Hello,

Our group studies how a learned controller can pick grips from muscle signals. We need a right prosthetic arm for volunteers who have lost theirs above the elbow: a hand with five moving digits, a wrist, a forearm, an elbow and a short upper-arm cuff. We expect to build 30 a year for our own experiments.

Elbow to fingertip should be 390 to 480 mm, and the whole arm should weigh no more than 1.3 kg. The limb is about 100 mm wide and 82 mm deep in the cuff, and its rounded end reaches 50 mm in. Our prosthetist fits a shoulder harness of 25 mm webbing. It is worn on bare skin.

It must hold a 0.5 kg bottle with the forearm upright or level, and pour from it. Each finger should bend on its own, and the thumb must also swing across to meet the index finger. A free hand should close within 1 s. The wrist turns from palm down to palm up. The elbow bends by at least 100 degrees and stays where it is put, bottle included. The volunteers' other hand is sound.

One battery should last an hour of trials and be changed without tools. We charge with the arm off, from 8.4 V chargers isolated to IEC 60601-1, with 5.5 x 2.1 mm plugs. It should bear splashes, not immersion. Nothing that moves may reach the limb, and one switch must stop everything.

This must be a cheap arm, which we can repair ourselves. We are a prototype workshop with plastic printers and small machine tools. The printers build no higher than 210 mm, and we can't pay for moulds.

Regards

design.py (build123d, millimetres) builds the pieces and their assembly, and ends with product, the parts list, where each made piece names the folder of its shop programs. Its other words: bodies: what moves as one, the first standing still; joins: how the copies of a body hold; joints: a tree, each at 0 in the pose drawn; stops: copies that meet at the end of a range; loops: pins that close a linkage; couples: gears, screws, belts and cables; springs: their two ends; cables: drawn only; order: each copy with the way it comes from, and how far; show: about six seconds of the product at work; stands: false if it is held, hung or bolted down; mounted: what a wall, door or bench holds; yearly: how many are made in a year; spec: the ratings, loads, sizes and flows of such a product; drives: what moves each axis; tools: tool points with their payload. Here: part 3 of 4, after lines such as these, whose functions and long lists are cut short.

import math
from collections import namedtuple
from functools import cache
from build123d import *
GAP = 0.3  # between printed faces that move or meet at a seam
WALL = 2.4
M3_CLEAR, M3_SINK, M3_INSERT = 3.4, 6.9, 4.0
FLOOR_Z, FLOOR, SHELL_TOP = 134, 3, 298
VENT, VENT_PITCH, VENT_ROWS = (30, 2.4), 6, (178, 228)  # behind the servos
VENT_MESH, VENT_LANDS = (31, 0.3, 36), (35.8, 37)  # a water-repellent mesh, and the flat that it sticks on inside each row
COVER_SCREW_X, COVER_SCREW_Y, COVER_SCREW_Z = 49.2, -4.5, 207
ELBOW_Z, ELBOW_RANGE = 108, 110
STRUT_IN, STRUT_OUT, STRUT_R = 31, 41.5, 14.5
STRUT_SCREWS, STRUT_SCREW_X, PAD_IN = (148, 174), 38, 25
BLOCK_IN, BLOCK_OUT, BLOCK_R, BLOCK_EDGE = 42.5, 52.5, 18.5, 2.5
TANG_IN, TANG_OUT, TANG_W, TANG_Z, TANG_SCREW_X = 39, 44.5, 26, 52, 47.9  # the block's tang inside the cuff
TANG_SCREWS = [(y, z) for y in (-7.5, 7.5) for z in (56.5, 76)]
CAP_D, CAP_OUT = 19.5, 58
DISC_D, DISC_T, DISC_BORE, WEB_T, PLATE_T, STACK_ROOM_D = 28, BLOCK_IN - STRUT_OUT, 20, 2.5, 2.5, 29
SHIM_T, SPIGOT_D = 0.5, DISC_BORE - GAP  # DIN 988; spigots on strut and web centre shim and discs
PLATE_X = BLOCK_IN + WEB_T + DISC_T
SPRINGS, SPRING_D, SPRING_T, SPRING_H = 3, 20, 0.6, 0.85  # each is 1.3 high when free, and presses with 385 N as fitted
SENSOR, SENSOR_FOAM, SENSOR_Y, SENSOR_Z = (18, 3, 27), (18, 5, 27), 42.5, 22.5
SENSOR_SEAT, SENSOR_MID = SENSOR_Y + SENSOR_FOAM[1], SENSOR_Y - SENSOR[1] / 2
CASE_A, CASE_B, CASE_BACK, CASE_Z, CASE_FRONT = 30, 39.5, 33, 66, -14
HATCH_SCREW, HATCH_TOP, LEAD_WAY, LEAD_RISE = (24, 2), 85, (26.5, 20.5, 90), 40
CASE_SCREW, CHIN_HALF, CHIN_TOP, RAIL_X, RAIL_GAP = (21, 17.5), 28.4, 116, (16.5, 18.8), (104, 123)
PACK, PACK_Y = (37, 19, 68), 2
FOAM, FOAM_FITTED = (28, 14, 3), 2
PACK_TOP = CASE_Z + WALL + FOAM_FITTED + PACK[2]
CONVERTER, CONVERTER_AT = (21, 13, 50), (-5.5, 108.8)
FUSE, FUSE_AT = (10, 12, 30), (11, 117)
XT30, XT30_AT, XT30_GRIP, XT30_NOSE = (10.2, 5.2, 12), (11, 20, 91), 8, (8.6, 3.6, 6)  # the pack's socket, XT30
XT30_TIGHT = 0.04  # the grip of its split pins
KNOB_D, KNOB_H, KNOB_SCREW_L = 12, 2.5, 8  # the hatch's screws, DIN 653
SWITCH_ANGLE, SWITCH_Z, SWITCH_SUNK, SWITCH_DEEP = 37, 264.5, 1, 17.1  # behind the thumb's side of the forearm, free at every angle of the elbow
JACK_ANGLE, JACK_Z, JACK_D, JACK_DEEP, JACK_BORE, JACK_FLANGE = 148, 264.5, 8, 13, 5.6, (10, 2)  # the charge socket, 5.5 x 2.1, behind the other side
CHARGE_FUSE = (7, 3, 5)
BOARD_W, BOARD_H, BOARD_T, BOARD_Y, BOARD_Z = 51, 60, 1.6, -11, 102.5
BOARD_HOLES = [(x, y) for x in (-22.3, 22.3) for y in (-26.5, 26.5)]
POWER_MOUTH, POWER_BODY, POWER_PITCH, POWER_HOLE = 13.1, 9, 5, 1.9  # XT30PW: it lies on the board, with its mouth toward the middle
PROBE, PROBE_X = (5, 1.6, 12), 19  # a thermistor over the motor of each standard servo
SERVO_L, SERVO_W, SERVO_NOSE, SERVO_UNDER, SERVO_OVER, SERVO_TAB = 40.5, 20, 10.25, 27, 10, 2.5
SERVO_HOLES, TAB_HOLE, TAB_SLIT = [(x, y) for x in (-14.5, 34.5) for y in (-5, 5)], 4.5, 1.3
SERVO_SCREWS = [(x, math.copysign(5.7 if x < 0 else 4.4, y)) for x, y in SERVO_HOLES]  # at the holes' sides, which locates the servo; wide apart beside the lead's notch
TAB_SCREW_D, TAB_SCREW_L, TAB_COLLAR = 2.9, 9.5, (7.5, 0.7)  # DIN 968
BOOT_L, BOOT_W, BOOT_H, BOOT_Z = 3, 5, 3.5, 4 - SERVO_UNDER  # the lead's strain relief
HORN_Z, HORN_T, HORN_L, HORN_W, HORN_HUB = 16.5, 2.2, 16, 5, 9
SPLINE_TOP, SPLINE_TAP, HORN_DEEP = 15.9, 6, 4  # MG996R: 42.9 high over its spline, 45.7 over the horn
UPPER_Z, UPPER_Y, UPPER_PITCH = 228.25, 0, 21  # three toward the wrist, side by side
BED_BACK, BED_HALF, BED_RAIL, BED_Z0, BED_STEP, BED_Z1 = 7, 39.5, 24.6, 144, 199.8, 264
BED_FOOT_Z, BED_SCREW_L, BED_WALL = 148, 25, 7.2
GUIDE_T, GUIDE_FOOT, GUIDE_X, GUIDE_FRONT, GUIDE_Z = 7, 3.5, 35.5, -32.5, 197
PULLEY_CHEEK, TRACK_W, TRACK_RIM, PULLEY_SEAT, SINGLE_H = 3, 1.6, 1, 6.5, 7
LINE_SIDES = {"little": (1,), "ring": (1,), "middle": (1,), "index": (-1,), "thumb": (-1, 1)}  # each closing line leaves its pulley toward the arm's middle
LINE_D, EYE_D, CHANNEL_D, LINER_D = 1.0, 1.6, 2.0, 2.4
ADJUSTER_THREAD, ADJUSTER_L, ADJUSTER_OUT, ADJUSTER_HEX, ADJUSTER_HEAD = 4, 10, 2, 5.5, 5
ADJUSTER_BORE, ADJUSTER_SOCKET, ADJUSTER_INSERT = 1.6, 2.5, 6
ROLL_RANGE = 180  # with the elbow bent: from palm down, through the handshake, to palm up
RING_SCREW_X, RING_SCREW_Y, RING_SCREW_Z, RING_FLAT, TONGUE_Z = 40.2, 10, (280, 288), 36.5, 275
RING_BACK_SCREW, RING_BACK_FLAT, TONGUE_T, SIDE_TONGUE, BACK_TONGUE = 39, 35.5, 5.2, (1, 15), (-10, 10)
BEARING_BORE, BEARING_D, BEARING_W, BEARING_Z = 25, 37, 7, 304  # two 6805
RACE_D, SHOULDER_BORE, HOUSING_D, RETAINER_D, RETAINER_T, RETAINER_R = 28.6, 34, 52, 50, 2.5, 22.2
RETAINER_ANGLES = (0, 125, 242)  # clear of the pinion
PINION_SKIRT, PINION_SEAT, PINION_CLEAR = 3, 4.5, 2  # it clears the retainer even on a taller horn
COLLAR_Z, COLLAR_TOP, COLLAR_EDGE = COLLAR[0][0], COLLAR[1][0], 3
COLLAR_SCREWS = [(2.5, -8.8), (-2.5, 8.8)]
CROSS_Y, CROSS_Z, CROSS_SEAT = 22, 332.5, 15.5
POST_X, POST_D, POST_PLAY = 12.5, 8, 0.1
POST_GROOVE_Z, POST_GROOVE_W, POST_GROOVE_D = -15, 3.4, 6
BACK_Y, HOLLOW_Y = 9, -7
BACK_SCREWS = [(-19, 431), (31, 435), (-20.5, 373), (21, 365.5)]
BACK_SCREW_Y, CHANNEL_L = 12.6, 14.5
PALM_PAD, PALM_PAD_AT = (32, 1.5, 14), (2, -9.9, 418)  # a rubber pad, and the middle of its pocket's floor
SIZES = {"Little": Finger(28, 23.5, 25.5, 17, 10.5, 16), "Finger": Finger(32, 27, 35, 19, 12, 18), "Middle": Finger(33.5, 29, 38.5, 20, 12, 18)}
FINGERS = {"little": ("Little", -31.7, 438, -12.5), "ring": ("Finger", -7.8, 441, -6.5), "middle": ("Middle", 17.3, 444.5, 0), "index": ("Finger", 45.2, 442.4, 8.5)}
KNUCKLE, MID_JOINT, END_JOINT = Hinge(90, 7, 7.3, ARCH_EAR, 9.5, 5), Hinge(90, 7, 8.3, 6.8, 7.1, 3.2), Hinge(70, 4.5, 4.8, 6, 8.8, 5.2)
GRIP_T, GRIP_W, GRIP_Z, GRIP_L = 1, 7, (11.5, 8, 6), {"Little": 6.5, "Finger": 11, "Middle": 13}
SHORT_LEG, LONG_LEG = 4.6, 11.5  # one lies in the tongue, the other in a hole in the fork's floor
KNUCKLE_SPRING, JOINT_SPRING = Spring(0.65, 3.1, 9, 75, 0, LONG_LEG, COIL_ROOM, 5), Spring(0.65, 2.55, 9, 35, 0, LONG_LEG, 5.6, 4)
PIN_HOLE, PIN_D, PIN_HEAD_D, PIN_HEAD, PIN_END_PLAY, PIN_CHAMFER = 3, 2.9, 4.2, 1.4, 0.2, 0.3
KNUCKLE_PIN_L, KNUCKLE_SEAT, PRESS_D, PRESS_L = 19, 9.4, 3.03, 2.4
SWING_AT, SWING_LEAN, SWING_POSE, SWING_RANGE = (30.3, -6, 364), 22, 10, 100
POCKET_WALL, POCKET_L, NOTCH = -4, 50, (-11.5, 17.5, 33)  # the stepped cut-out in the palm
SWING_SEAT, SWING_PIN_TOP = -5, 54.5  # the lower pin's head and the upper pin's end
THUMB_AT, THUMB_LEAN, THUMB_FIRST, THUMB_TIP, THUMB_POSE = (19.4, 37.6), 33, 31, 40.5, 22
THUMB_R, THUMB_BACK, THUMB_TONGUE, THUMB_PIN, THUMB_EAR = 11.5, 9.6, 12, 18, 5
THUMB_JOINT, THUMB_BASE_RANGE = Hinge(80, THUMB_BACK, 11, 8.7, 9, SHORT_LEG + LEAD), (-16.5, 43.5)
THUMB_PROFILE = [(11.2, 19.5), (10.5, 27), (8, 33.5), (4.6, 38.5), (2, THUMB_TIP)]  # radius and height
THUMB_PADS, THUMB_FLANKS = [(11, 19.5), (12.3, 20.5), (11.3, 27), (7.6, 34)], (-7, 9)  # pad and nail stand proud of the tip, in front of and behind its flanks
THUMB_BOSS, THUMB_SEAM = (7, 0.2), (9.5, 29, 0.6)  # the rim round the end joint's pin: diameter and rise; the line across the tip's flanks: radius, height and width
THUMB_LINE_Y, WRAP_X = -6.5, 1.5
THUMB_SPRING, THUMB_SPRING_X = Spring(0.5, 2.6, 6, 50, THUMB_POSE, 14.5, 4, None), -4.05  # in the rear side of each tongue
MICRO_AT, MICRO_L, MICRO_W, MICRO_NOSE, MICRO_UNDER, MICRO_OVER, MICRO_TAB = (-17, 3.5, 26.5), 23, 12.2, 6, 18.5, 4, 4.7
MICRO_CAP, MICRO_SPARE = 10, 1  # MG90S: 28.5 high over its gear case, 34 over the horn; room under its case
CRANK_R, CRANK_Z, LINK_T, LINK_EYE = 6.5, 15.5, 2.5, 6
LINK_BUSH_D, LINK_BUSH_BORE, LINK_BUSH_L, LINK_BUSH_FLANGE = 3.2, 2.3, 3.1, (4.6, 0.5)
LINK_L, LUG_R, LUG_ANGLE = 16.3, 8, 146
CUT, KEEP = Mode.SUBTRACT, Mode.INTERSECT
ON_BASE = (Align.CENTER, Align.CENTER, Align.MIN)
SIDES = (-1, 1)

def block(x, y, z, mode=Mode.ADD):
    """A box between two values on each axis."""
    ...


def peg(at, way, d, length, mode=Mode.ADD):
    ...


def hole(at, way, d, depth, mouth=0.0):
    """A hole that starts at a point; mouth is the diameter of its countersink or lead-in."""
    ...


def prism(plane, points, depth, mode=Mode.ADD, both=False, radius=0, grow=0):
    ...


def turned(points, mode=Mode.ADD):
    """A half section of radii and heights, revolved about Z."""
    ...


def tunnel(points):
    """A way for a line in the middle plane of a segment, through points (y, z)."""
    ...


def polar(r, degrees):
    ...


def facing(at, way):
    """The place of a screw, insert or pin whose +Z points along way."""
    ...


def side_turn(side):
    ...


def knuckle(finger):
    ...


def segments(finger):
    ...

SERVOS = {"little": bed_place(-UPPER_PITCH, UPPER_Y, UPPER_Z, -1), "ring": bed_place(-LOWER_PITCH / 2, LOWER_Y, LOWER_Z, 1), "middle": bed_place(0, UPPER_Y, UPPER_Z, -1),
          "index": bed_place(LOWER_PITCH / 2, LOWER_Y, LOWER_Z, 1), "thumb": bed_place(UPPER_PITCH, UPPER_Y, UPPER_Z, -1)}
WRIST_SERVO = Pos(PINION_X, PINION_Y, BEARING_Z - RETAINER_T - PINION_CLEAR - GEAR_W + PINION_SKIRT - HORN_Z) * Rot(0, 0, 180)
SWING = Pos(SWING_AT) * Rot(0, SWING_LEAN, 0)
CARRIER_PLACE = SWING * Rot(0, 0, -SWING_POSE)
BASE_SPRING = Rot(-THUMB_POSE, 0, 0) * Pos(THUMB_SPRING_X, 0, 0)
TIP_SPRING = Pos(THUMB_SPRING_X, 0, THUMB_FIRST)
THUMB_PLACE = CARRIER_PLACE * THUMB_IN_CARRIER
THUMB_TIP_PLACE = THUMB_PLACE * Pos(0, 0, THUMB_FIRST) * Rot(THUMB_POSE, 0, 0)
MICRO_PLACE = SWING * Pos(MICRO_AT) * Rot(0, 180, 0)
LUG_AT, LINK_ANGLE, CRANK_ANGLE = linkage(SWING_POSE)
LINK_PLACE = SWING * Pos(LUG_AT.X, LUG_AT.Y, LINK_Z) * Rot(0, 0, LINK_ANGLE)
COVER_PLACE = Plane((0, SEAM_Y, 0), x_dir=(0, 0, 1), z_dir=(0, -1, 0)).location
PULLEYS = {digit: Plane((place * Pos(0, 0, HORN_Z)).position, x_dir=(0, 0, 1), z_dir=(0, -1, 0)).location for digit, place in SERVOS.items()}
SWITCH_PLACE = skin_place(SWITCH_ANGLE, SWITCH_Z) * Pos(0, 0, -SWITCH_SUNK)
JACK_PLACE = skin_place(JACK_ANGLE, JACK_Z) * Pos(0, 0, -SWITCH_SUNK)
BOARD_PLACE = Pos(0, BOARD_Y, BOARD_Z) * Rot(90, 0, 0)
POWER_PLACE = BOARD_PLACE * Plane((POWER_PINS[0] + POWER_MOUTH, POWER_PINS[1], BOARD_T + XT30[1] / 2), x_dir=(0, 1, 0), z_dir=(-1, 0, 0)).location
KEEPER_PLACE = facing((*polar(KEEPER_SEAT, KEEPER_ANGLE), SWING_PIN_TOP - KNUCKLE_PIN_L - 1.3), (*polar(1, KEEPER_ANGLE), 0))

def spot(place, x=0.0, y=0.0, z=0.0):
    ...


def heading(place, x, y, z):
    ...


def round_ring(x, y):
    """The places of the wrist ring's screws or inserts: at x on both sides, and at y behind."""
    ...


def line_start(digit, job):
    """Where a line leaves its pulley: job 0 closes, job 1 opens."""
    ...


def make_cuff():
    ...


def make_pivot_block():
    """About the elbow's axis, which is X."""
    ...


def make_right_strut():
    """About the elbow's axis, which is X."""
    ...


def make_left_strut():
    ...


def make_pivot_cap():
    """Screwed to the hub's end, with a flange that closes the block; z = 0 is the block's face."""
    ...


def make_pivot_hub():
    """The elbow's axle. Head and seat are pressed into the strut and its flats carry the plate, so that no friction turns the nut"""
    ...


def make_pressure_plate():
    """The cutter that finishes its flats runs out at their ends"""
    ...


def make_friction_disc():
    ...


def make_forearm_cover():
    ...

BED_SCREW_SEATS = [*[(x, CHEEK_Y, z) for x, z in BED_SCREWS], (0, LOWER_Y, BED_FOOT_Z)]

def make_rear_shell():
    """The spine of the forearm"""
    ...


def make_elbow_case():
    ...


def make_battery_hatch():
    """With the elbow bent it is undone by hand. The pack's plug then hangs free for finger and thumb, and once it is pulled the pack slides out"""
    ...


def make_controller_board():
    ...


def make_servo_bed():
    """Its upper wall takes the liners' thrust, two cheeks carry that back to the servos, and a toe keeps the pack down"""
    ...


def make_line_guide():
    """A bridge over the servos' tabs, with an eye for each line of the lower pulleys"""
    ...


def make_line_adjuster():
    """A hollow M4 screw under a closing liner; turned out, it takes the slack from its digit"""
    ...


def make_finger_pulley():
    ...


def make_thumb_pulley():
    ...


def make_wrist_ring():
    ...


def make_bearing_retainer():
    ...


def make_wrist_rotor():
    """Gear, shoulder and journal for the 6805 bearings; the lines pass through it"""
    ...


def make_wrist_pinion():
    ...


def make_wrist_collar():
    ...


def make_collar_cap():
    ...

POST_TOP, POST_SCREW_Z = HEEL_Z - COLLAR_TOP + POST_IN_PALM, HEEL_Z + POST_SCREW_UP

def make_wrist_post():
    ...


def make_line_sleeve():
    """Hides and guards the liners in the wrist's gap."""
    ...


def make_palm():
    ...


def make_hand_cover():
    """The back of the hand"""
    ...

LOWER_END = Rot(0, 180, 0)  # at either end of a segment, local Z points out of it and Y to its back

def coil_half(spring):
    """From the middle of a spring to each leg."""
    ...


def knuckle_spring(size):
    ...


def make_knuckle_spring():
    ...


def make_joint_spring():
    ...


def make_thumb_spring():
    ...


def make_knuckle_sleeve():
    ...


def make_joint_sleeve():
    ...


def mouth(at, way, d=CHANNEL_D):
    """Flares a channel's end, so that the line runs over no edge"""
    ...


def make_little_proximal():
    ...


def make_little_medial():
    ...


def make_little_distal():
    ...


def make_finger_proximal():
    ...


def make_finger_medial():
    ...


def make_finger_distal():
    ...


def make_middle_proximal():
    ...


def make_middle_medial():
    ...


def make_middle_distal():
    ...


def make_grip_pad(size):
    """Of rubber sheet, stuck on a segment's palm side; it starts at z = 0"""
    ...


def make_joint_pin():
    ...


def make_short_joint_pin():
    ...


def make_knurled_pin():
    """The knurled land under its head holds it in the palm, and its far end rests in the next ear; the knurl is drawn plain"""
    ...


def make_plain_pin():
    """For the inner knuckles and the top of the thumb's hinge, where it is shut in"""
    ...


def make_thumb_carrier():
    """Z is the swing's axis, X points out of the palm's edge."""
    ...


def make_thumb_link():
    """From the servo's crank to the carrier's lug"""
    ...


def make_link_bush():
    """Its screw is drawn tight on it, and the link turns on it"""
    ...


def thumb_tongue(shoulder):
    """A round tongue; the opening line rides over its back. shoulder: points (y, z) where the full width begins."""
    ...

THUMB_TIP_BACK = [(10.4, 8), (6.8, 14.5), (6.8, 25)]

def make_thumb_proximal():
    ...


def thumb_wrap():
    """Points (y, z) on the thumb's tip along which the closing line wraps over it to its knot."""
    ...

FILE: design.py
def make_thumb_distal():
    with BuildPart() as segment:
        with BuildSketch(Plane.XZ):
            with BuildLine():
                Spline(*THUMB_PROFILE)
                Polyline(THUMB_PROFILE[-1], (0, THUMB_TIP), (0, -12), (THUMB_PROFILE[0][0], -12), THUMB_PROFILE[0])
            make_face()
        revolve(axis=Axis.Z)
        r, z, wide = THUMB_SEAM
        turned([(r, z), (THUMB_R, z), (THUMB_R, z + wide), (r, z + wide)], CUT)
        with BuildPart():
            turned([(0, THUMB_PADS[0][1] + GAP), *THUMB_PADS, (0, THUMB_PADS[-1][1])])
            block((-15, 15), THUMB_FLANKS, (0, THUMB_TIP), CUT)
        thumb_tongue([(-15, THUMB_JOINT.shoulder), (15, THUMB_JOINT.shoulder)])
        hole((0, THUMB_LINE_Y, 0), (0, 0, 1), CHANNEL_D, 14)
        mouth((0, THUMB_LINE_Y, THUMB_JOINT.window), (0, 0, 1))
        way = Vector(WRAP_X, -10.6 - THUMB_LINE_Y, 12)
        hole((0, THUMB_LINE_Y, 13), way, CHANNEL_D - 0.1, way.length + 3)
        tunnel(THUMB_TIP_BACK)
        # The groove over the tip ends just short of the well where both lines are knotted
        with BuildSketch(Plane.YZ.offset(WRAP_X - 0.8)) as groove:
            with BuildLine():
                inner = [(y * 0.94, 27 + (z - 27) * 0.95) for y, z in thumb_wrap()]
                Spline(*inner)
                Polyline(inner[-1], (15, inner[-1][1]), (15, 45), (-15, 45), (-15, 21), (inner[0][0], 21), inner[0])
            make_face()
        extrude(amount=1.6, mode=CUT)
        hole((1.2, 4, 27.5), (0, 1, 0), 5.5, 10)
    return segment.part


# ---------------------------------------------------------------- bought parts
def make_screw(kind, d, length):
    """The head's seat is z = 0."""
    r = d / 2
    head = {"pan": [(0.94 * d, 0), (0.94 * d, 0.36 * d), (0.55 * d, 0.8 * d)], "cap": [(0.93 * d, 0), (0.93 * d, 0.9 * d), (0.85 * d, d)],
            "button": [(0.95 * d, 0), (0.95 * d, 0.1 * d), (0.75 * d, 0.36 * d), (0.4 * d, 0.55 * d)], "sunk": [(1.12 * d, 0)], "set": [],
            "tapping": [(0.95 * d, 0), (0.95 * d, 0.45 * d), (0.62 * d, 0.83 * d)]}[kind]
    top = head[-1][1] if head else 0
    point = (0.1 * d, 0.8 * d) if kind == "tapping" else (0.38 * d, 0.12 * d)
    with BuildPart() as screw:
        turned([(0, -length), (point[0], -length), (r, point[1] - length), (r, -0.62 * d if kind == "sunk" else 0), *head, (0, top)])
        with BuildSketch(Plane.XY.offset(top)):
            if kind in ("pan", "tapping"):
                Rectangle(d, 0.22 * d)
                Rectangle(0.22 * d, d)
            else:
                RegularPolygon((0.25 if kind == "set" else 0.34) * d, 6, major_radius=False)
        extrude(amount=-0.4 * d, mode=CUT)
    return screw.part


def make_servo_screw():
    """Its collar spans the hole in a servo's tab."""
    with BuildPart() as screw:
        add(make_screw("tapping", TAB_SCREW_D, TAB_SCREW_L))
        peg((0, 0, 0), (0, 0, 1), *TAB_COLLAR)
    return screw.part


def make_tube(outer, bore, z0, z1):
    with BuildPart() as tube:
        turned([(bore / 2, z0), (outer / 2, z0), (outer / 2, z1), (bore / 2, z1)])
    return tube.part


def make_thin_nut():
    with BuildPart() as nut:
        with BuildSketch():
            RegularPolygon(6.5, 6, major_radius=False)
            Circle(4, mode=CUT)
        extrude(amount=4)
    return nut.part


def make_disc_spring():
    with BuildPart() as spring:
        turned([(4.1, SPRING_H - SPRING_T), (SPRING_D / 2, 0), (SPRING_D / 2, SPRING_T), (4.1, SPRING_H)])
    return spring.part


def make_servo_case():
    with BuildPart() as case:
        block((-SERVO_NOSE, SERVO_L - SERVO_NOSE), (-SERVO_W / 2, SERVO_W / 2), (-SERVO_UNDER, SERVO_OVER))
        fillet(case.edges().filter_by(Axis.Z), 1.5)
        block((SERVO_HOLES[0][0] - 2.5, SERVO_HOLES[-1][0] + 2.5), (-8.7, 8.7), (0, SERVO_TAB))
        block((-SERVO_NOSE - BOOT_L, -SERVO_NOSE), (-BOOT_W / 2, BOOT_W / 2), (BOOT_Z - BOOT_H / 2, BOOT_Z + BOOT_H / 2))
        peg((0, 0, SERVO_OVER), (0, 0, 1), 13, 2)
        hole((0, 0, 5), (0, 0, 1), 6, 10)
        for x, y in SERVO_HOLES:
            hole((x, y, 0), (0, 0, 1), TAB_HOLE, SERVO_TAB)
            block((x, x + math.copysign(3, x)), (y - TAB_SLIT / 2, y + TAB_SLIT / 2), (0, SERVO_TAB), CUT)
    return case.part


def make_servo_output():
    """The 25-tooth spline with its double horn, whose arms are cut short."""
    with BuildPart() as output:
        peg((0, 0, 5), (0, 0, 1), 5.9, HORN_Z - 5)
        peg((0, 0, HORN_Z - HORN_DEEP), (0, 0, 1), HORN_HUB, HORN_DEEP + HORN_T)
        with BuildSketch(Plane.XY.offset(HORN_Z)):
            SlotOverall(HORN_L, HORN_W)
        extrude(amount=HORN_T)
        hole((0, 0, SPLINE_TOP), (0, 0, -1), 3, SPLINE_TAP)
        hole((0, 0, SPLINE_TOP), (0, 0, 1), 3.2, HORN_DEEP)
    return output.part


def make_micro_case():
    with BuildPart() as case:
        block((-MICRO_NOSE, MICRO_L - MICRO_NOSE), (-MICRO_W / 2, MICRO_W / 2), (-MICRO_UNDER, MICRO_OVER))
        block((-MICRO_NOSE - MICRO_TAB, MICRO_L - MICRO_NOSE + MICRO_TAB), (-MICRO_W / 2, MICRO_W / 2), (0, SERVO_TAB))
        peg((0, 0, MICRO_OVER), (0, 0, 1), 11.6, MICRO_CAP - MICRO_OVER)
        hole((0, 0, 6), (0, 0, 1), 4.9, 10)
    return case.part


def make_micro_output():
    """The spline with a tapped metal horn, which is the crank; the horn is sold apart and counted with the servo"""
    with BuildPart() as output:
        peg((0, 0, 6), (0, 0, 1), 4.8, CRANK_Z - 8)
        peg((0, 0, CRANK_Z - 3.5), (0, 0, 1), 7.4, 3.5)
        with BuildSketch(Plane.XY.offset(CRANK_Z)):
            SlotCenterPoint((0, CRANK_R / 2), (0, CRANK_R), 5)
        extrude(amount=-3.4)
        hole((0, CRANK_R, CRANK_Z), (0, 0, -1), 2, 4)
    return output.part


def make_unit(size, radius=1.5):
    """A pack, converter, fuse holder, sensor or foam pad."""
    with BuildPart() as unit:
        Box(*size)
        fillet(unit.edges().filter_by(Axis.Z), radius)
    return unit.part


def make_sensor():
    with BuildPart() as sensor:
        add(make_unit(SENSOR, 1))
        for z in (-8.5, 0, 8.5):  # three dry electrodes
            block((-6, 6), (-SENSOR[1] / 2 - 0.6, 0), (z - 2, z + 2))
    return sensor.part


def make_switch():
    with BuildPart() as switch:
        block((-9.5, 9.5), (-6.35, 6.35), (-11, 0))
        block((-10.5, 10.5), (-7.5, 7.5), (0, 2))
        prism(Plane.XZ, [(-8.3, 2), (8.3, 2), (8.3, 5.1), (-8.3, 3)], 5, both=True)
        for side in SIDES:
            block((side * 3.1, side * 3.9), (-2.4, 2.4), (-SWITCH_DEEP, -11))
    return switch.part


def make_charge_socket():
    (flange, high), bore = JACK_FLANGE, JACK_BORE / 2
    with BuildPart() as jack:
        turned([(0, -JACK_DEEP), (3.25, -JACK_DEEP), (3.25, -8), (JACK_D / 2, -8), (JACK_D / 2, 0), (flange / 2, 0), (flange / 2, high), (bore, high), (bore, -7), (1, -7), (1, -1), (0, -1)])
    return jack.part


def make_socket_cap():
    """Its rubber bung is drawn as large as it is when free."""
    (flange, high), bung = JACK_FLANGE, JACK_BORE / 2 + GAP
    with BuildPart() as cap:
        turned([(0, -0.8), (bung, -0.8), (bung, high), (flange / 2 + 0.5, high), (flange / 2 + 0.5, high + 1), (0, high + 1)])
    return cap.part


def xt30_socket(length):
    """From its mouth."""
    with BuildPart() as socket:
        Box(*XT30[:2], length, align=ON_BASE)
        fillet(socket.edges().filter_by(Axis.Z), 1)
        Box(*XT30_NOSE, align=ON_BASE, mode=CUT)
    return socket.part


def xt30_plug():
    """From its socket's mouth."""
    with BuildPart() as plug:
        with Locations((0, 0, -XT30_GRIP / 2)):
            Box(*XT30[:2], XT30_GRIP)
        fillet(plug.edges().filter_by(Axis.Z), 1)
        Box(XT30_NOSE[0] + XT30_TIGHT, XT30_NOSE[1] + XT30_TIGHT, XT30_NOSE[2], align=ON_BASE)
    return plug.part


def make_hatch_screw():
    with BuildPart() as screw:
        turned([(0, -KNOB_SCREW_L), (1.5, -KNOB_SCREW_L), (1.5, 0), (KNOB_D / 2, 0), (KNOB_D / 2, KNOB_H), (0, KNOB_H)])
    return screw.part


# ---------------------------------------------------------------- places of the small parts
UP, DOWN, FRONT, BACK = (0, 0, 1), (0, 0, -1), (0, -1, 0), (0, 1, 0)
ELBOWS = [Pos(0, 0, ELBOW_Z) * side_turn(side) for side in SIDES]
DIGITS = list(SERVOS)
LONG_PINNED = ["ring", "middle", "index"]
OUTER_KNUCKLES = {"little": -1, "index": 1}

THUMB_PINS = [THUMB_PLACE, THUMB_TIP_PLACE]


def sideways(x, y, z):
    """A place on each side of the arm, facing outward."""
    return [facing((side * x, y, z), (side, 0, 0)) for side in SIDES]


def pin_head(place, across):
    return place * Pos(across / 2, 0, 0) * Rot(0, 90, 0)


def pin_end(place, across):
    return place * Pos(-across / 2 - PIN_END_PLAY, 0, 0) * Rot(0, -90, 0)


LONG_PINS = [place for finger in LONG_PINNED for place in segments(finger)[1:]] + THUMB_PINS
SHORT_PINS = segments("little")[1:]
SPRING_NAMES = {KNUCKLE_SPRING: "Knuckle spring", JOINT_SPRING: "Joint spring", THUMB_SPRING: "Thumb spring"}
# Each joint's spring and its place, by digit and by the joint's number from the palm
JOINT_SPRINGS = {**{(finger, k): (JOINT_SPRING if k else knuckle_spring(SIZES[FINGERS[finger][0]]), place * LOWER_END if k == 2 else place)
                    for finger in FINGERS for k, place in enumerate(segments(finger))},
                 ("thumb", 0): (THUMB_SPRING, THUMB_PLACE * BASE_SPRING), ("thumb", 1): (THUMB_SPRING, THUMB_PLACE * TIP_SPRING)}
SPRING_PLACES = {kind: [place for spring, place in JOINT_SPRINGS.values() if spring == kind] for kind in SPRING_NAMES}
LONG_ACROSS, SHORT_ACROSS = SIZES["Finger"].pin, SIZES["Little"].pin
SET_SCREW_AT = (-POST_X, 11, COLLAR_TOP + POST_GROOVE_Z)
# Inserts by the piece that holds them, and countersunk screws by what they fasten
INSERTS = {**{f"Pivot block-{k + 1}": [sideways(TANG_OUT, y, z)[k] for y, z in TANG_SCREWS] for k in (0, 1)},
           "Rear shell-1": [*[place for z in STRUT_SCREWS for place in sideways(STRUT_IN, 0, z)], *sideways(46.3, COVER_SCREW_Y, COVER_SCREW_Z)],
           "Elbow case-1": [facing((side * HATCH_SCREW[0], HATCH_SCREW[1], CASE_Z + WALL), DOWN) for side in SIDES],
           "Wrist ring-1": round_ring(RING_FLAT, RING_BACK_FLAT),
           "Wrist collar-1": [*[facing((POST_X - 0.2, side * CROSS_Y, CROSS_Z), (1, 0, 0)) for side in SIDES], facing(SET_SCREW_AT, BACK)],
           "Palm-1": [facing((x, BACK_Y, z), BACK) for x, z in BACK_SCREWS]}
SUNK_SCREWS = {"tangs": [place for y, z in TANG_SCREWS for place in sideways(TANG_SCREW_X, y, z)],
               "caps": sideways(CAP_OUT, 0, ELBOW_Z),
               "lid": [facing((x, BACK_SCREW_Y, z), BACK) for x, z in BACK_SCREWS]}
PROBES = {**{digit: spot(place, PROBE_X, 0, -SERVO_UNDER - PROBE[1] / 2) for digit, place in SERVOS.items()},
          "wrist": spot(WRIST_SERVO, PROBE_X, (SERVO_W + PROBE[1]) / 2, -PROBE[2] / 2)}
PACK_PLUG = Pos(XT30_AT) * Pos(0, 0, -XT30[2] / 2)
CHARGE_FUSE_PLACE = JACK_PLACE * Pos(0, 0, -JACK_DEEP - CHARGE_FUSE[1] / 2) * Rot(90, 0, 0)
ADJUSTERS = [Pos(line_start(digit, 0).X, line_start(digit, 0).Y, BED_Z1) for digit in DIGITS]
LINK_BUSHES = [LINK_PLACE * Pos(x, 0, LINK_T + GAP - LINK_BUSH_L) * Rot(180, 0, 0) for x in (0, LINK_L)]


def on_hubs(x):
    """A place on each end of the elbow's axis."""
    return [Plane((side * x, 0, ELBOW_Z), x_dir=BACK, z_dir=(side, 0, 0)).location for side in SIDES]


SPRING_STACK = [Pos(0, 0, (k + k % 2) * SPRING_H) * Rot(180 * (k % 2), 0, 0) for k in range(SPRINGS)]
TAB_SCREW_PLACES = [*[place * Pos(x, y, SERVO_TAB) for place in SERVOS.values() for x, y in SERVO_SCREWS],
                    *[WRIST_SERVO * Pos(x, y, 0) * Rot(180, 0, 0) for x, y in SERVO_SCREWS]]

if __name__ == "__main__":
    pivot_block, pivot_cap, pivot_hub, pressure_plate, friction_disc = make_pivot_block(), make_pivot_cap(), make_pivot_hub(), make_pressure_plate(), make_friction_disc()
    finger_pulley, adjuster, wrist_post, link_bush = make_finger_pulley(), make_line_adjuster(), make_wrist_post(), make_link_bush()
    finger_proximal, finger_medial, finger_distal = make_finger_proximal(), make_finger_medial(), make_finger_distal()
    long_pin, short_pin, knurled_pin, plain_pin = make_joint_pin(), make_short_joint_pin(), make_knurled_pin(), make_plain_pin()
    servo_case, servo_output, sensor, disc_spring, thin_nut = make_servo_case(), make_servo_output(), make_sensor(), make_disc_spring(), make_thin_nut()
    insert, adjuster_insert = make_tube(M3_INSERT, 3, -4, 0), make_tube(ADJUSTER_THREAD + 1, ADJUSTER_THREAD, -ADJUSTER_INSERT, 0)
    inner_ring, outer_ring = make_tube(28.8, BEARING_BORE, 0, BEARING_W), make_tube(BEARING_D, 28.8, 0, BEARING_W)
    sunk_screw, strut_screw, cover_screw, cross_screw = make_screw("sunk", 3, 8), make_screw("cap", 3, 12), make_screw("button", 3, 8), make_screw("pan", 3, 8)
    pulley_screw, pinion_screw, pin_screw, post_screw = make_screw("pan", 3, 12), make_screw("pan", 3, 10), make_screw("pan", 2, 4), make_screw("sunk", 3, 12)
    tapping_screw, bed_screw, collar_screw = make_screw("tapping", 2.9, 9.5), make_screw("tapping", 2.9, BED_SCREW_L), make_screw("tapping", 2.9, 32)
    board_screw, small_screw = make_screw("tapping", 2.2, 6.5), make_screw("tapping", 2.2, 9.5)
    knuckle_coil, joint_coil, thumb_coil = make_knuckle_spring(), make_joint_spring(), make_thumb_spring()
    sensor_foam, hatch_screw = make_unit(SENSOR_FOAM, 0.5), make_hatch_screw()
    little_pad, finger_pad, middle_pad = make_grip_pad("Little"), make_grip_pad("Finger"), make_grip_pad("Middle")
    shim, vent_mesh, probe, plug = make_tube(DISC_D, DISC_BORE, -SHIM_T, 0), make_unit(VENT_MESH, 0.1), make_unit(PROBE, 0.5), xt30_plug()
    servo_screw, knuckle_sleeve, joint_sleeve = make_servo_screw(), make_knuckle_sleeve(), make_joint_sleeve()
    assembly = Compound(children=[
        Location() * make_cuff(),  # Cuff-1
        *[side_turn(side) * Pos(0, SENSOR_SEAT - SENSOR_FOAM[1] / 2, SENSOR_Z) * sensor_foam for side in SIDES],  # Sensor foam
        *[side_turn(side) * Pos(0, SENSOR_MID, SENSOR_Z) * sensor for side in SIDES],  # Muscle sensor
        *[place * pivot_block for place in ELBOWS],  # Pivot block
        Pos(0, 0, ELBOW_Z) * make_left_strut(),  # Left strut-1
        Pos(0, 0, ELBOW_Z) * make_right_strut(),  # Right strut-1
        *[place * pivot_hub for place in on_hubs(STRUT_IN)],  # Pivot hub
        *[place * shim for place in on_hubs(STRUT_OUT)],  # Wear shim
        *[place * friction_disc for x in (STRUT_OUT, PLATE_X - DISC_T) for place in on_hubs(x)],  # Friction disc
        *[place * pressure_plate for place in on_hubs(PLATE_X)],  # Pressure plate
        *[place * step * disc_spring for step in SPRING_STACK for place in on_hubs(PLATE_X + PLATE_T)],  # Disc spring
        *[place * thin_nut for place in on_hubs(PLATE_X + PLATE_T + SPRINGS * SPRING_H)],  # Thin nut
        *[place * pivot_cap for place in on_hubs(BLOCK_OUT)],  # Pivot cap
        *[place * strut_screw for z in STRUT_SCREWS for place in sideways(STRUT_SCREW_X, 0, z)],  # Strut screw
        *[place * insert for places in INSERTS.values() for place in places],  # Insert
        *[place * sunk_screw for places in SUNK_SCREWS.values() for place in places],  # Sunk screw
        Location() * make_rear_shell(),  # Rear shell-1
        *[Pos(0, y - VENT_MESH[1] / 2, z) * vent_mesh for y, z in zip(VENT_LANDS, VENT_ROWS)],  # Vent mesh
        *[place * cover_screw for place in round_ring(RING_SCREW_X, RING_BACK_SCREW)],  # Ring screw
        COVER_PLACE * make_forearm_cover(),  # Forearm cover-1
        *[place * cover_screw for place in sideways(COVER_SCREW_X, COVER_SCREW_Y, COVER_SCREW_Z)],  # Cover screw
        Location() * make_elbow_case(),  # Elbow case-1
        Location() * make_battery_hatch(),  # Battery hatch-1
        *[facing((side * HATCH_SCREW[0], HATCH_SCREW[1], CASE_Z), DOWN) * hatch_screw for side in SIDES],  # Hatch screw
        Pos(0, PACK_Y, CASE_Z + WALL + FOAM[2] / 2) * make_unit(FOAM),  # Foam pad-1
        Pos(0, PACK_Y, PACK_TOP - PACK[2] / 2) * make_unit(PACK, 5),  # Battery pack-1
        Pos(CONVERTER_AT[0], CASE_BACK - WALL - CONVERTER[1] / 2, CONVERTER_AT[1]) * make_unit(CONVERTER),  # Converter-1
        Pos(FUSE_AT[0], CASE_BACK - WALL - FUSE[1] / 2, FUSE_AT[1]) * make_unit(FUSE),  # Fuse holder-1
        PACK_PLUG * xt30_socket(XT30[2]),  # Pack socket-1
        PACK_PLUG * plug,  # Pack plug-1
        SWITCH_PLACE * make_switch(),  # Power switch-1
        JACK_PLACE * make_charge_socket(),  # Charge socket-1
        JACK_PLACE * Pos(0, 0, -WALL) * Rot(180, 0, 0) * thin_nut,  # Socket nut-1
        JACK_PLACE * make_socket_cap(),  # Socket cap-1
        CHARGE_FUSE_PLACE * make_unit(CHARGE_FUSE, 1),  # Charge fuse-1
        BOARD_PLACE * make_controller_board(),  # Controller board-1
        POWER_PLACE * xt30_socket(POWER_BODY),  # Board socket-1
        POWER_PLACE * plug,  # Board plug-1
        *[BOARD_PLACE * Pos(x, y, BOARD_T) * board_screw for x, y in BOARD_HOLES],  # Board screw
        Location() * make_servo_bed(),  # Servo bed-1
        *[facing(at, FRONT) * bed_screw for at in BED_SCREW_SEATS],  # Bed screw
        *[place * adjuster_insert for place in ADJUSTERS],  # Adjuster insert
        *[place * Pos(0, 0, ADJUSTER_OUT) * adjuster for place in ADJUSTERS],  # Line adjuster
        *[place * servo_case for place in SERVOS.values()],  # Finger servo
        *[place * servo_output for place in SERVOS.values()],  # Finger servo horn
        *[Pos(at) * probe for at in PROBES.values()],  # Thermistor
        *[place * servo_screw for place in TAB_SCREW_PLACES],  # Servo screw
        *[PULLEYS[finger] * finger_pulley for finger in FINGERS],  # Finger pulley
        PULLEYS["thumb"] * make_thumb_pulley(),  # Thumb pulley-1
        *[place * Pos(0, 0, PULLEY_SEAT) * pulley_screw for place in PULLEYS.values()],  # Pulley screw
        Pos(0, 0, GUIDE_Z) * make_line_guide(),  # Line guide-1
        *[facing((side * GUIDE_X, UPPER_Y - GUIDE_FOOT, GUIDE_Z + GUIDE_T / 2), FRONT) * tapping_screw for side in SIDES],  # Tapping screw
        *[facing((side * CASE_SCREW[0], CASE_SCREW[1], FLOOR_Z + FLOOR), UP) * tapping_screw for side in SIDES],  # Tapping screw
        Location() * make_wrist_ring(),  # Wrist ring-1
        *[Pos(0, 0, BEARING_Z + k * BEARING_W) * outer_ring for k in (0, 1)],  # Bearing outer ring
        *[Pos(0, 0, BEARING_Z + k * BEARING_W) * inner_ring for k in (0, 1)],  # Bearing inner ring
        Pos(0, 0, BEARING_Z - RETAINER_T) * make_bearing_retainer(),  # Bearing retainer-1
        *[facing((*polar(RETAINER_R, angle), BEARING_Z - RETAINER_T), DOWN) * small_screw for angle in RETAINER_ANGLES],  # Small screw
        WRIST_SERVO * servo_case,  # Wrist servo-1
        WRIST_SERVO * servo_output,  # Wrist servo horn-1
        WRIST_SERVO * Pos(0, 0, HORN_Z) * make_wrist_pinion(),  # Wrist pinion-1
        WRIST_SERVO * Pos(0, 0, HORN_Z + PINION_SEAT) * pinion_screw,  # Pinion screw-1
        Location() * make_wrist_rotor(),  # Wrist rotor-1
        Location() * make_wrist_collar(),  # Wrist collar-1
        *[Pos(x, y, COLLAR_TOP) * collar_screw for x, y in COLLAR_SCREWS],  # Collar screw
        Location() * make_collar_cap(),  # Collar cap-1
        *[facing((CROSS_SEAT, side * CROSS_Y, CROSS_Z), (1, 0, 0)) * cross_screw for side in SIDES],  # Cross screw
        facing((-POST_X, POST_GROOVE_D / 2 + 10, SET_SCREW_AT[2]), BACK) * make_screw("set", 3, 10),  # Set screw-1
        *[Pos(side * POST_X, 0, COLLAR_TOP) * wrist_post for side in SIDES],  # Wrist post
        *[facing((side * POST_X, BACK_Y - 0.2, POST_SCREW_Z), BACK) * post_screw for side in SIDES],  # Post screw
        Pos(0, 0, COLLAR_TOP) * make_line_sleeve(),  # Line sleeve-1
        Location() * make_palm(),  # Palm-1
        Location() * make_hand_cover(),  # Hand cover-1
        segments("little")[0] * make_little_proximal(),  # Little proximal-1
        segments("little")[1] * make_little_medial(),  # Little medial-1
        segments("little")[2] * make_little_distal(),  # Little distal-1
        *[segments(finger)[0] * finger_proximal for finger in ("ring", "index")],  # Finger proximal
        *[segments(finger)[1] * finger_medial for finger in ("ring", "index")],  # Finger medial
        *[segments(finger)[2] * finger_distal for finger in ("ring", "index")],  # Finger distal
        segments("middle")[0] * make_middle_proximal(),  # Middle proximal-1
        segments("middle")[1] * make_middle_medial(),  # Middle medial-1
        segments("middle")[2] * make_middle_distal(),  # Middle distal-1
        *[place * Pos(0, 0, z) * little_pad for place, z in zip(segments("little"), GRIP_Z)],  # Little pad
        *[place * Pos(0, 0, z) * finger_pad for finger in ("ring", "index") for place, z in zip(segments(finger), GRIP_Z)],  # Finger pad
        *[place * Pos(0, 0, z) * middle_pad for place, z in zip(segments("middle"), GRIP_Z)],  # Middle pad
        Pos(PALM_PAD_AT) * Pos(0, -PALM_PAD[1] / 2, 0) * make_unit(PALM_PAD, 0.3),  # Palm pad-1
        *[pin_head(place, LONG_ACROSS) * long_pin for place in LONG_PINS],  # Joint pin
        *[pin_head(place, SHORT_ACROSS) * short_pin for place in SHORT_PINS],  # Short joint pin
        *[pin_end(place, LONG_ACROSS) * pin_screw for place in LONG_PINS],  # Pin screw
        *[pin_end(place, SHORT_ACROSS) * pin_screw for place in SHORT_PINS],  # Pin screw
        *[knuckle(finger) * Pos(side * KNUCKLE_SEAT, 0, 0) * Rot(0, side * 90, 0) * knurled_pin for finger, side in OUTER_KNUCKLES.items()],  # Knurled pin
        *[knuckle(finger) * Rot(0, 90, 0) * plain_pin for finger in ("ring", "middle")],  # Plain pin
        CARRIER_PLACE * make_thumb_carrier(),  # Thumb carrier-1
        SWING * Pos(0, 0, SWING_SEAT) * Rot(180, 0, 0) * knurled_pin,  # Knurled pin-3
        SWING * Pos(0, 0, SWING_PIN_TOP - KNUCKLE_PIN_L / 2) * plain_pin,  # Plain pin-3
        CARRIER_PLACE * KEEPER_PLACE * small_screw,  # Small screw-4
        THUMB_PLACE * make_thumb_proximal(),  # Thumb proximal-1
        THUMB_TIP_PLACE * make_thumb_distal(),  # Thumb distal-1
        MICRO_PLACE * make_micro_case(),  # Thumb servo-1
        MICRO_PLACE * Rot(0, 0, 90 - CRANK_ANGLE) * make_micro_output(),  # Thumb servo horn-1
        LINK_PLACE * make_thumb_link(),  # Thumb link-1
        *[place * link_bush for place in LINK_BUSHES],  # Link bush
        LINK_BUSHES[0] * Pos(0, 0, LINK_BUSH_FLANGE[1]) * small_screw,  # Small screw-5
        LINK_BUSHES[1] * Pos(0, 0, LINK_BUSH_FLANGE[1]) * make_screw("pan", 2, 6),  # Crank screw-1
        *[place * knuckle_coil for place in SPRING_PLACES[KNUCKLE_SPRING]],  # Knuckle spring
        *[place * joint_coil for place in SPRING_PLACES[JOINT_SPRING]],  # Joint spring
        *[place * thumb_coil for place in SPRING_PLACES[THUMB_SPRING]],  # Thumb spring
        *[place * Rot(0, 90, 0) * knuckle_sleeve for place in SPRING_PLACES[KNUCKLE_SPRING]],  # Knuckle sleeve
        *[place * Rot(0, 90, 0) * joint_sleeve for place in SPRING_PLACES[JOINT_SPRING]],  # Joint sleeve
    ])


# ---------------------------------------------------------------- the product
def copies(name, *numbers):
    return [f"{name}-{n}" for n in numbers]


def listed(v):
    return [round(c, 3) for c in v]


SEGMENT_NAMES = ("proximal", "medial", "distal")
JOINT_NAMES = ("knuckle", "middle joint", "end joint")
HINGES = (KNUCKLE, MID_JOINT, END_JOINT)
PULLEY_TURN = 175  # draws 23 of a finger's line, and moves the thumb's by 18.6 and 24.7, as their joints take them
SERVO_SPEED = 400  # degrees a second at 6 V


def finger_copies(finger):
    """Its three segments; then the pins of its middle and end joint, and their screws."""
    size = FINGERS[finger][0]
    parts = [f"{size} {name}-{2 if finger == 'index' else 1}" for name in SEGMENT_NAMES]
    if finger == "little":
        return parts, copies("Short joint pin", 1, 2), copies("Pin screw", len(LONG_PINS) + 1, len(LONG_PINS) + 2)
    first = 2 * LONG_PINNED.index(finger) + 1
    return parts, copies("Joint pin", first, first + 1), copies("Pin screw", first, first + 1)


def pad_copies(finger):
    """The rubber pads of its three segments."""
    first = 4 if finger == "index" else 1
    return copies(f"{FINGERS[finger][0]} pad", first, first + 1, first + 2)


def hinge(name, on, moves, place, axis, swing=None, **more):
    return {"name": name, "type": "hinge", "on": on, "moves": moves, "at": listed(place.position), "axis": listed(heading(place, *axis)), **({"range": list(swing)} if swing else {}), **more}


def put(names, way, travel=30):
    return {"put": names if isinstance(names, list) else [names], "from": listed(way), "travel": travel}


def each_side(name, first=1):
    return [put(f"{name}-{first + k}", (side, 0, 0)) for k, side in enumerate(SIDES)]


def named(name, sets, *keys):
    """The copies of some sets of INSERTS or SUNK_SCREWS, with their places."""
    every = [(key, place) for key, places in sets.items() for place in places]
    return {f"{name}-{n}": place for n, (key, place) in enumerate(every, 1) if key in keys}


def inserts(*hosts):
    return named("Insert", INSERTS, *hosts)


def sunk(*jobs):
    return named("Sunk screw", SUNK_SCREWS, *jobs)


def driven(fasteners):
    return [put(copy, heading(place, *UP), 15) for copy, place in fasteners.items()]


def spring_copy(*key):
    kind = JOINT_SPRINGS[key][0]
    return f"{SPRING_NAMES[kind]}-{[other for other, (spring, _) in JOINT_SPRINGS.items() if spring == kind].index(key) + 1}"


def pinned(pin, screw, place):
    return [put(pin, heading(place, 1, 0, 0), 22), put(screw, heading(place, -1, 0, 0), 8)]


STRUTS = ("Left strut-1", "Right strut-1")
RING_SCREWS = {f"Ring screw-{n}": place for n, place in enumerate(round_ring(RING_SCREW_X, RING_BACK_SCREW), 1)}
PULLEY_COPIES = [*copies("Finger pulley", 1, 2, 3, 4), "Thumb pulley-1"]
bodies = {
    "cuff": [],
    "forearm": ["Rear shell-1", "Forearm cover-1", "Elbow case-1", "Battery hatch-1", "Foam pad-1", "Battery pack-1", "Converter-1", "Fuse holder-1", "Power switch-1", "Pack socket-1", "Pack plug-1",
                "Controller board-1", "Servo bed-1", "Line guide-1", "Wrist ring-1", "Bearing retainer-1", "Wrist servo-1", *STRUTS,
                "Charge socket-1", "Socket nut-1", "Socket cap-1", "Charge fuse-1", "Board socket-1", "Board plug-1", *RING_SCREWS, *copies("Thermistor", *range(1, 7)),
                *[copy for name in ("Pivot hub", "Wear shim", "Pressure plate", "Pivot cap", "Vent mesh", "Cover screw", "Hatch screw", "Bearing outer ring") for copy in copies(name, 1, 2)],
                *[copy for name in ("Finger servo", "Bed screw", "Adjuster insert", "Line adjuster") for copy in copies(name, 1, 2, 3, 4, 5)],
                *copies("Disc spring", *range(1, 2 * SPRINGS + 1)), *copies("Thin nut", 1, 2), *copies("Strut screw", 1, 2, 3, 4), *copies("Board screw", 1, 2, 3, 4),
                *copies("Small screw", 1, 2, 3), *copies("Servo screw", *range(1, 25)), *copies("Tapping screw", 1, 2, 3, 4), *inserts("Rear shell-1", "Elbow case-1", "Wrist ring-1"), *sunk("caps")],
    "wrist pinion": ["Wrist servo horn-1", "Wrist pinion-1", "Pinion screw-1"],
    "hand": ["Wrist rotor-1", "Wrist collar-1", "Collar cap-1", "Set screw-1", "Line sleeve-1", "Palm-1", "Palm pad-1", "Hand cover-1", "Thumb servo-1",
             *[copy for name in ("Bearing inner ring", "Collar screw", "Cross screw", "Wrist post", "Post screw") for copy in copies(name, 1, 2)],
             *copies("Knurled pin", 1, 2, 3), *copies("Plain pin", 1, 2, 3), *inserts("Wrist collar-1", "Palm-1"), *sunk("lid")],
    "thumb carrier": ["Thumb carrier-1", "Joint pin-7", "Pin screw-7", "Link bush-1", *copies("Small screw", 4, 5)],
    "thumb proximal": ["Thumb proximal-1", "Joint pin-8", "Pin screw-8"],
    "thumb distal": ["Thumb distal-1"],
    "thumb crank": ["Thumb servo horn-1", "Link bush-2", "Crank screw-1"],
    "thumb link": ["Thumb link-1"],
}
joints = [
    # Four linings on steel, at 385 N, a friction of 0.3 and a mean radius of 12.1, hold 5.6 N m; forearm and payload ask 3.4, and 18 N at the palm move it.
    # The springs are pressed in by 1.35, and still hold the payload after 0.75 of wear or settling. The plate's fit leaves 0.9 degrees of lost motion.
    # The nuts under the caps set it for each wearer
    hinge("elbow", "cuff", "forearm", Pos(0, 0, ELBOW_Z), (-1, 0, 0), (0, ELBOW_RANGE), holds_by=["Friction disc-4", "Pressure plate-2"]),
    hinge("wrist roll", "forearm", "hand", Pos(0, 0, BEARING_Z + BEARING_W), UP, (0, ROLL_RANGE)),
    hinge("wrist pinion", "forearm", "wrist pinion", WRIST_SERVO * Pos(0, 0, HORN_Z), UP),
    hinge("thumb swing", "hand", "thumb carrier", SWING * Pos(0, 0, POCKET_L / 2), DOWN, (-SWING_POSE, SWING_RANGE - SWING_POSE)),
    hinge("thumb link", "thumb carrier", "thumb link", LINK_PLACE, UP),
    hinge("thumb crank", "hand", "thumb crank", MICRO_PLACE * Pos(0, 0, 10), UP),
    hinge("thumb base", "thumb carrier", "thumb proximal", THUMB_PLACE, (1, 0, 0), THUMB_BASE_RANGE),
    hinge("thumb end joint", "thumb proximal", "thumb distal", THUMB_TIP_PLACE, (1, 0, 0), (-THUMB_POSE, THUMB_JOINT.swing - THUMB_POSE)),
]
THUMB_SWEEP = THUMB_BASE_RANGE[1] - THUMB_BASE_RANGE[0]
# One line passes all joints of a digit, and their springs share its stroke: 3.5 N on it bend a free finger by about 44, 45 and 57 degrees.
couples = [
    {"follows": "wrist pinion", "drive": "wrist roll", "ratio": -1, "between": ["Wrist pinion-1", "Wrist rotor-1"]},
    {"follows": "thumb end joint", "drive": "thumb base", "ratio": THUMB_JOINT.swing / THUMB_SWEEP, "cable": True},
    {"follows": "thumb pulley", "drive": "thumb base", "ratio": PULLEY_TURN / THUMB_SWEEP, "cable": True},
]
# A finger's line pulls with 47 N at a servo's rated 0.35 N m and 133 N at stall, and loses a third at most in its liner (310 degrees at a friction of 0.07).
# The ratings hold for the straight finger, less its spring: the lever is 4.4 there, and gives 4 N at the tip at stall. Round a bottle it is 6.6, and gives
# 0.18 N m rated: four fingers press with 12 N against the palm, and at a friction of 0.3 hold 7.2 N, of which the payload takes 4.9.
# The thumb's linkage gears its servo down by 1.2 in mid swing, for which it is rated, and by over 3 at the swing's end: 0.18 N m, where the bottle asks 0.14
drives = [
    {"joint": "wrist roll", "by": ["Wrist servo-1", "Wrist servo horn-1"], "rated": 0.3, "peak": 0.9, "speed": SERVO_SPEED},
    {"joint": "thumb swing", "by": ["Thumb servo-1", "Thumb servo horn-1"], "rated": 0.07, "peak": 0.21, "speed": 420},
    {"joint": "thumb base", "by": ["Finger servo-5", "Finger servo horn-5"], "rated": 0.18, "peak": 0.5, "speed": SERVO_SPEED * THUMB_SWEEP / PULLEY_TURN},
]
finger_groups = []
for number, digit in enumerate(DIGITS, 1):
    bodies[f"{digit} pulley"] = [f"Finger servo horn-{number}", PULLEY_COPIES[number - 1], f"Pulley screw-{number}"]
    turn = (0, PULLEY_TURN) if digit in FINGERS else [PULLEY_TURN * end / THUMB_SWEEP for end in THUMB_BASE_RANGE]
    winding = (0, 0, -LINE_SIDES[digit][0])  # a closing turn draws the line in, on whichever side it leaves
    joints.append(hinge(f"{digit} pulley", "forearm", f"{digit} pulley", PULLEYS[digit], winding, turn))
    if digit in FINGERS:
        (parts, pins, screws), places, chain = finger_copies(digit), segments(digit), ["hand", *[f"{digit} {name}" for name in SEGMENT_NAMES]]
        pads = pad_copies(digit)
        bodies.update(zip(chain[1:], ([parts[0], pads[0], pins[0], screws[0]], [parts[1], pads[1]], [parts[2], pads[2], pins[1], screws[1]])))
        joints += [hinge(f"{digit} {JOINT_NAMES[k]}", chain[k], chain[k + 1], places[k], (1, 0, 0), (0, HINGES[k].swing)) for k in range(3)]
        couples += [{"follows": f"{digit} {JOINT_NAMES[k]}", "drive": f"{digit} knuckle", "ratio": HINGES[k].swing / KNUCKLE.swing, "cable": True} for k in (1, 2)]
        couples.append({"follows": f"{digit} pulley", "drive": f"{digit} knuckle", "ratio": PULLEY_TURN / KNUCKLE.swing, "cable": True})
        drives.append({"joint": f"{digit} knuckle", "by": [f"Finger servo-{number}", f"Finger servo horn-{number}"], "rated": 0.12, "peak": 0.38, "speed": SERVO_SPEED * KNUCKLE.swing / PULLEY_TURN})
        along, coils = heading(places[0], *UP), [f"@{digit} coil {k}" for k in range(3)]
        finger_groups.append({"group": f"{digit} finger", "steps": [
            {"put": [parts[0]]}, put(coils[1], along), put(parts[1], along), *pinned(pins[0], screws[0], places[1]),
            put(coils[2], along), put(parts[2], along), *pinned(pins[1], screws[1], places[2]), put(pads, FRONT),
            *([put(coils[0], -along), put(f"Plain pin-{number - 1}", heading(places[0], 1, 0, 0), 22)] if digit not in OUTER_KNUCKLES else [])]})

# The springs open the fingers, which fold away when they are knocked. A knuckle's gives 12.6 N mm when straight, where the longest finger weighs 10.9, and 28 when closed.
# At the end of their travel the knuckles' bear 1120 MPa, the other joints' 1050 and the thumb's 1000: 48 to 53% of the stainless wire's 2100
springs, coil_groups = [], []
for (digit, k), (spring, place) in JOINT_SPRINGS.items():
    chain = ["hand", *[f"{digit} {name}" for name in SEGMENT_NAMES]] if digit in FINGERS else ["thumb carrier", "thumb proximal", "thumb distal"]
    forked, tongued = chain[k:k + 2][::-1 if k == 2 else 1]
    bodies[forked].append(spring_copy(digit, k))
    if spring.sleeve:
        sleeve = spring_copy(digit, k).replace("spring", "sleeve")
        bodies[forked].append(sleeve)
        coil_groups.append({"group": f"{digit} coil {k}", "steps": [{"put": [spring_copy(digit, k)]}, put(sleeve, heading(place, 1, 0, 0), 10)]})
    springs.append({"copy": spring_copy(digit, k), "from": [forked, listed(spot(place, -coil_half(spring), spring.r, -spring.leg))],
                    "to": [tongued, listed(spot(place * Rot(spring.bent, 0, 0), coil_half(spring), spring.r, SHORT_LEG))]})

ALONG_SWING = heading(SWING, *DOWN)
order = [
    {"put": ["Cuff-1"]}, put("Sensor foam-1", BACK, 15), put("Sensor foam-2", FRONT, 15), put("Muscle sensor-1", BACK, 15), put("Muscle sensor-2", FRONT, 15),

    *[{"group": f"block {k + 1}", "steps": [{"put": [f"Pivot block-{k + 1}"]}, *driven(inserts(f"Pivot block-{k + 1}"))]} for k in (0, 1)],
    *[{"group": f"strut {k + 1}", "steps": [{"put": [STRUTS[k]]}, put(f"Pivot hub-{k + 1}", (-side, 0, 0)), put(f"Wear shim-{k + 1}", (side, 0, 0))]} for k, side in enumerate(SIDES)],
    # Socket, fuse holder and converter are soldered into one harness on the bench; its free ends carry the board's XT30 plug and the receptacles for switch and charge socket.
    # A draw thread for each sensor's lead goes in with it
    {"group": "case", "steps": [{"put": ["Elbow case-1"]}, *driven(inserts("Elbow case-1")), put(["Converter-1", "Fuse holder-1", "Pack socket-1"], UP, 60)]},
    {"group": "hatch", "steps": [{"put": ["Battery hatch-1"]}, put("Foam pad-1", UP)]},
    {"group": "board", "steps": [{"put": ["Controller board-1"]}, put("Board socket-1", FRONT)]},
    {"group": "bed", "steps": [{"put": ["Servo bed-1"]}, put(copies("Adjuster insert", *range(1, 6)), UP),
                               *[put([f"Finger servo-{n}", f"Finger servo horn-{n}"], FRONT, 45) for n in range(1, 6)], put(copies("Servo screw", *range(1, 21)), FRONT),
                               put(PULLEY_COPIES, FRONT), put(copies("Pulley screw", *range(1, 6)), FRONT), put("Line guide-1", FRONT, 40), put(copies("Tapping screw", 1, 2), FRONT, 40),
                               put(copies("Line adjuster", *range(1, 6)), UP), put(copies("Thermistor", *range(1, 6)), BACK)]},
    {"group": "wrist drive", "steps": [{"put": ["Wrist servo-1", "Wrist servo horn-1"]}, put("Wrist pinion-1", UP), put("Pinion screw-1", UP)]},
    {"group": "collar", "steps": [{"put": ["Wrist collar-1"]}, *driven(inserts("Wrist collar-1"))]},
    {"group": "wrist", "steps": [{"put": ["Wrist ring-1"]}, *driven(inserts("Wrist ring-1")), *[put([f"Bearing outer ring-{n}", f"Bearing inner ring-{n}"], DOWN, 45) for n in (2, 1)],
                                 put("Bearing retainer-1", DOWN, 40), put(copies("Small screw", 1, 2, 3), DOWN), put("Wrist rotor-1", DOWN, 55), put("@collar", UP),
                                 put(copies("Collar screw", 1, 2), UP, 40), put("@wrist drive", DOWN, 40), put("Thermistor-6", FRONT),
                                 *[{"put": [f"Servo screw-{n}"], "path": [[0, 0, -12], [0, -y / 2, 0], [0, 0, -28]]} for n, (_, y) in enumerate(SERVO_SCREWS, 21)]]},
    {"group": "forearm", "steps": [{"put": ["Rear shell-1"]}, *driven(inserts("Rear shell-1")), put(copies("Vent mesh", 1, 2), FRONT, 50),
                                   put("@case", DOWN), put(copies("Tapping screw", 3, 4), UP, 15),
                                   # Switch and charge socket are plugged in while the shell is empty; the servos' leads are led out over its floor as bed and wrist go in
                                   put("Power switch-1", heading(SWITCH_PLACE, *UP)),
                                   *[put(copy, heading(JACK_PLACE, *way), 20) for copy, way in (("Charge socket-1", UP), ("Socket nut-1", DOWN), ("Charge fuse-1", DOWN), ("Socket cap-1", UP))],
                                   put("@bed", FRONT, 70), put(copies("Bed screw", *range(1, 6)), FRONT, 45), put("@wrist", UP, 55), *driven(RING_SCREWS),
                                   put("@board", FRONT, 40), put(copies("Board screw", 1, 2, 3, 4), FRONT), {"put": ["Board plug-1"], "path": [[8, 0, 0], [0, -40, 0]]},
                                   put("Battery pack-1", DOWN, 75), put("Pack plug-1", DOWN), put("@hatch", DOWN), put(copies("Hatch screw", 1, 2), DOWN),
                                   *[put(f"@strut {k + 1}", (side, 0, 0)) for k, side in enumerate(SIDES)], *each_side("Strut screw"), *each_side("Strut screw", 3), *each_side("Friction disc"),
                                   *[put(f"@block {k + 1}", (side, 0, 0)) for k, side in enumerate(SIDES)], *each_side("Friction disc", 3), *each_side("Pressure plate"),
                                   *[step for k in range(SPRINGS) for step in each_side("Disc spring", 2 * k + 1)], *each_side("Thin nut"), *each_side("Pivot cap"), *driven(sunk("caps"))]},
    put("@forearm", UP, 60), *driven(sunk("tangs")),
    *coil_groups, *finger_groups,
    {"group": "thumb base", "steps": [{"put": ["Thumb proximal-1"]}, put("Thumb spring-1", heading(THUMB_PLACE, -1, 0, 0))]},
    {"group": "thumb tip", "steps": [{"put": ["Thumb distal-1"]}, put("Thumb spring-2", heading(THUMB_PLACE, -1, 0, 0))]},
    {"group": "thumb", "steps": [{"put": ["Thumb carrier-1"]}, put("@thumb base", heading(THUMB_PLACE * BASE_SPRING, *UP)), *pinned("Joint pin-7", "Pin screw-7", THUMB_PLACE),
                                 put("@thumb tip", heading(THUMB_PLACE, *UP)), *pinned("Joint pin-8", "Pin screw-8", THUMB_TIP_PLACE),
                                 *[put(copy, ALONG_SWING) for copy in ("Thumb link-1", "Link bush-1", "Small screw-5", "Link bush-2")],
                                 put(["Thumb servo-1", "Thumb servo horn-1"], -ALONG_SWING, 50), put("Crank screw-1", ALONG_SWING)]},
    {"group": "hand", "steps": [{"put": ["Palm-1"]}, *driven(inserts("Palm-1")), put("Palm pad-1", FRONT), put("@thumb", BACK, 45), put("Plain pin-3", ALONG_SWING, 70),
                                put("Small screw-4", heading(CARRIER_PLACE * KEEPER_PLACE, *UP)), put("Knurled pin-3", ALONG_SWING),
                                *[put(f"@{finger} {group}", heading(knuckle(finger), *UP)) for finger in OUTER_KNUCKLES for group in ("coil 0", "finger")],
                                *[put(f"@{finger} finger", BACK) for finger in ("ring", "middle")],
                                *[put(f"Knurled pin-{n}", heading(knuckle(finger), side, 0, 0), 22) for n, (finger, side) in enumerate(OUTER_KNUCKLES.items(), 1)],
                                put(copies("Wrist post", 1, 2), DOWN), put(copies("Post screw", 1, 2), BACK), put("Line sleeve-1", DOWN)]},
    put("@hand", UP, 40), put("Set screw-1", BACK), put("Collar cap-1", (1, 0, 0)), put(copies("Cross screw", 1, 2), (1, 0, 0)),
    # Liners and lines are fed down through the rotor and knotted on the pulleys' faces; all plugs go on the board's open front
    put("Hand cover-1", BACK), *driven(sunk("lid")), put("Forearm cover-1", FRONT, 70), *each_side("Cover screw"),
]
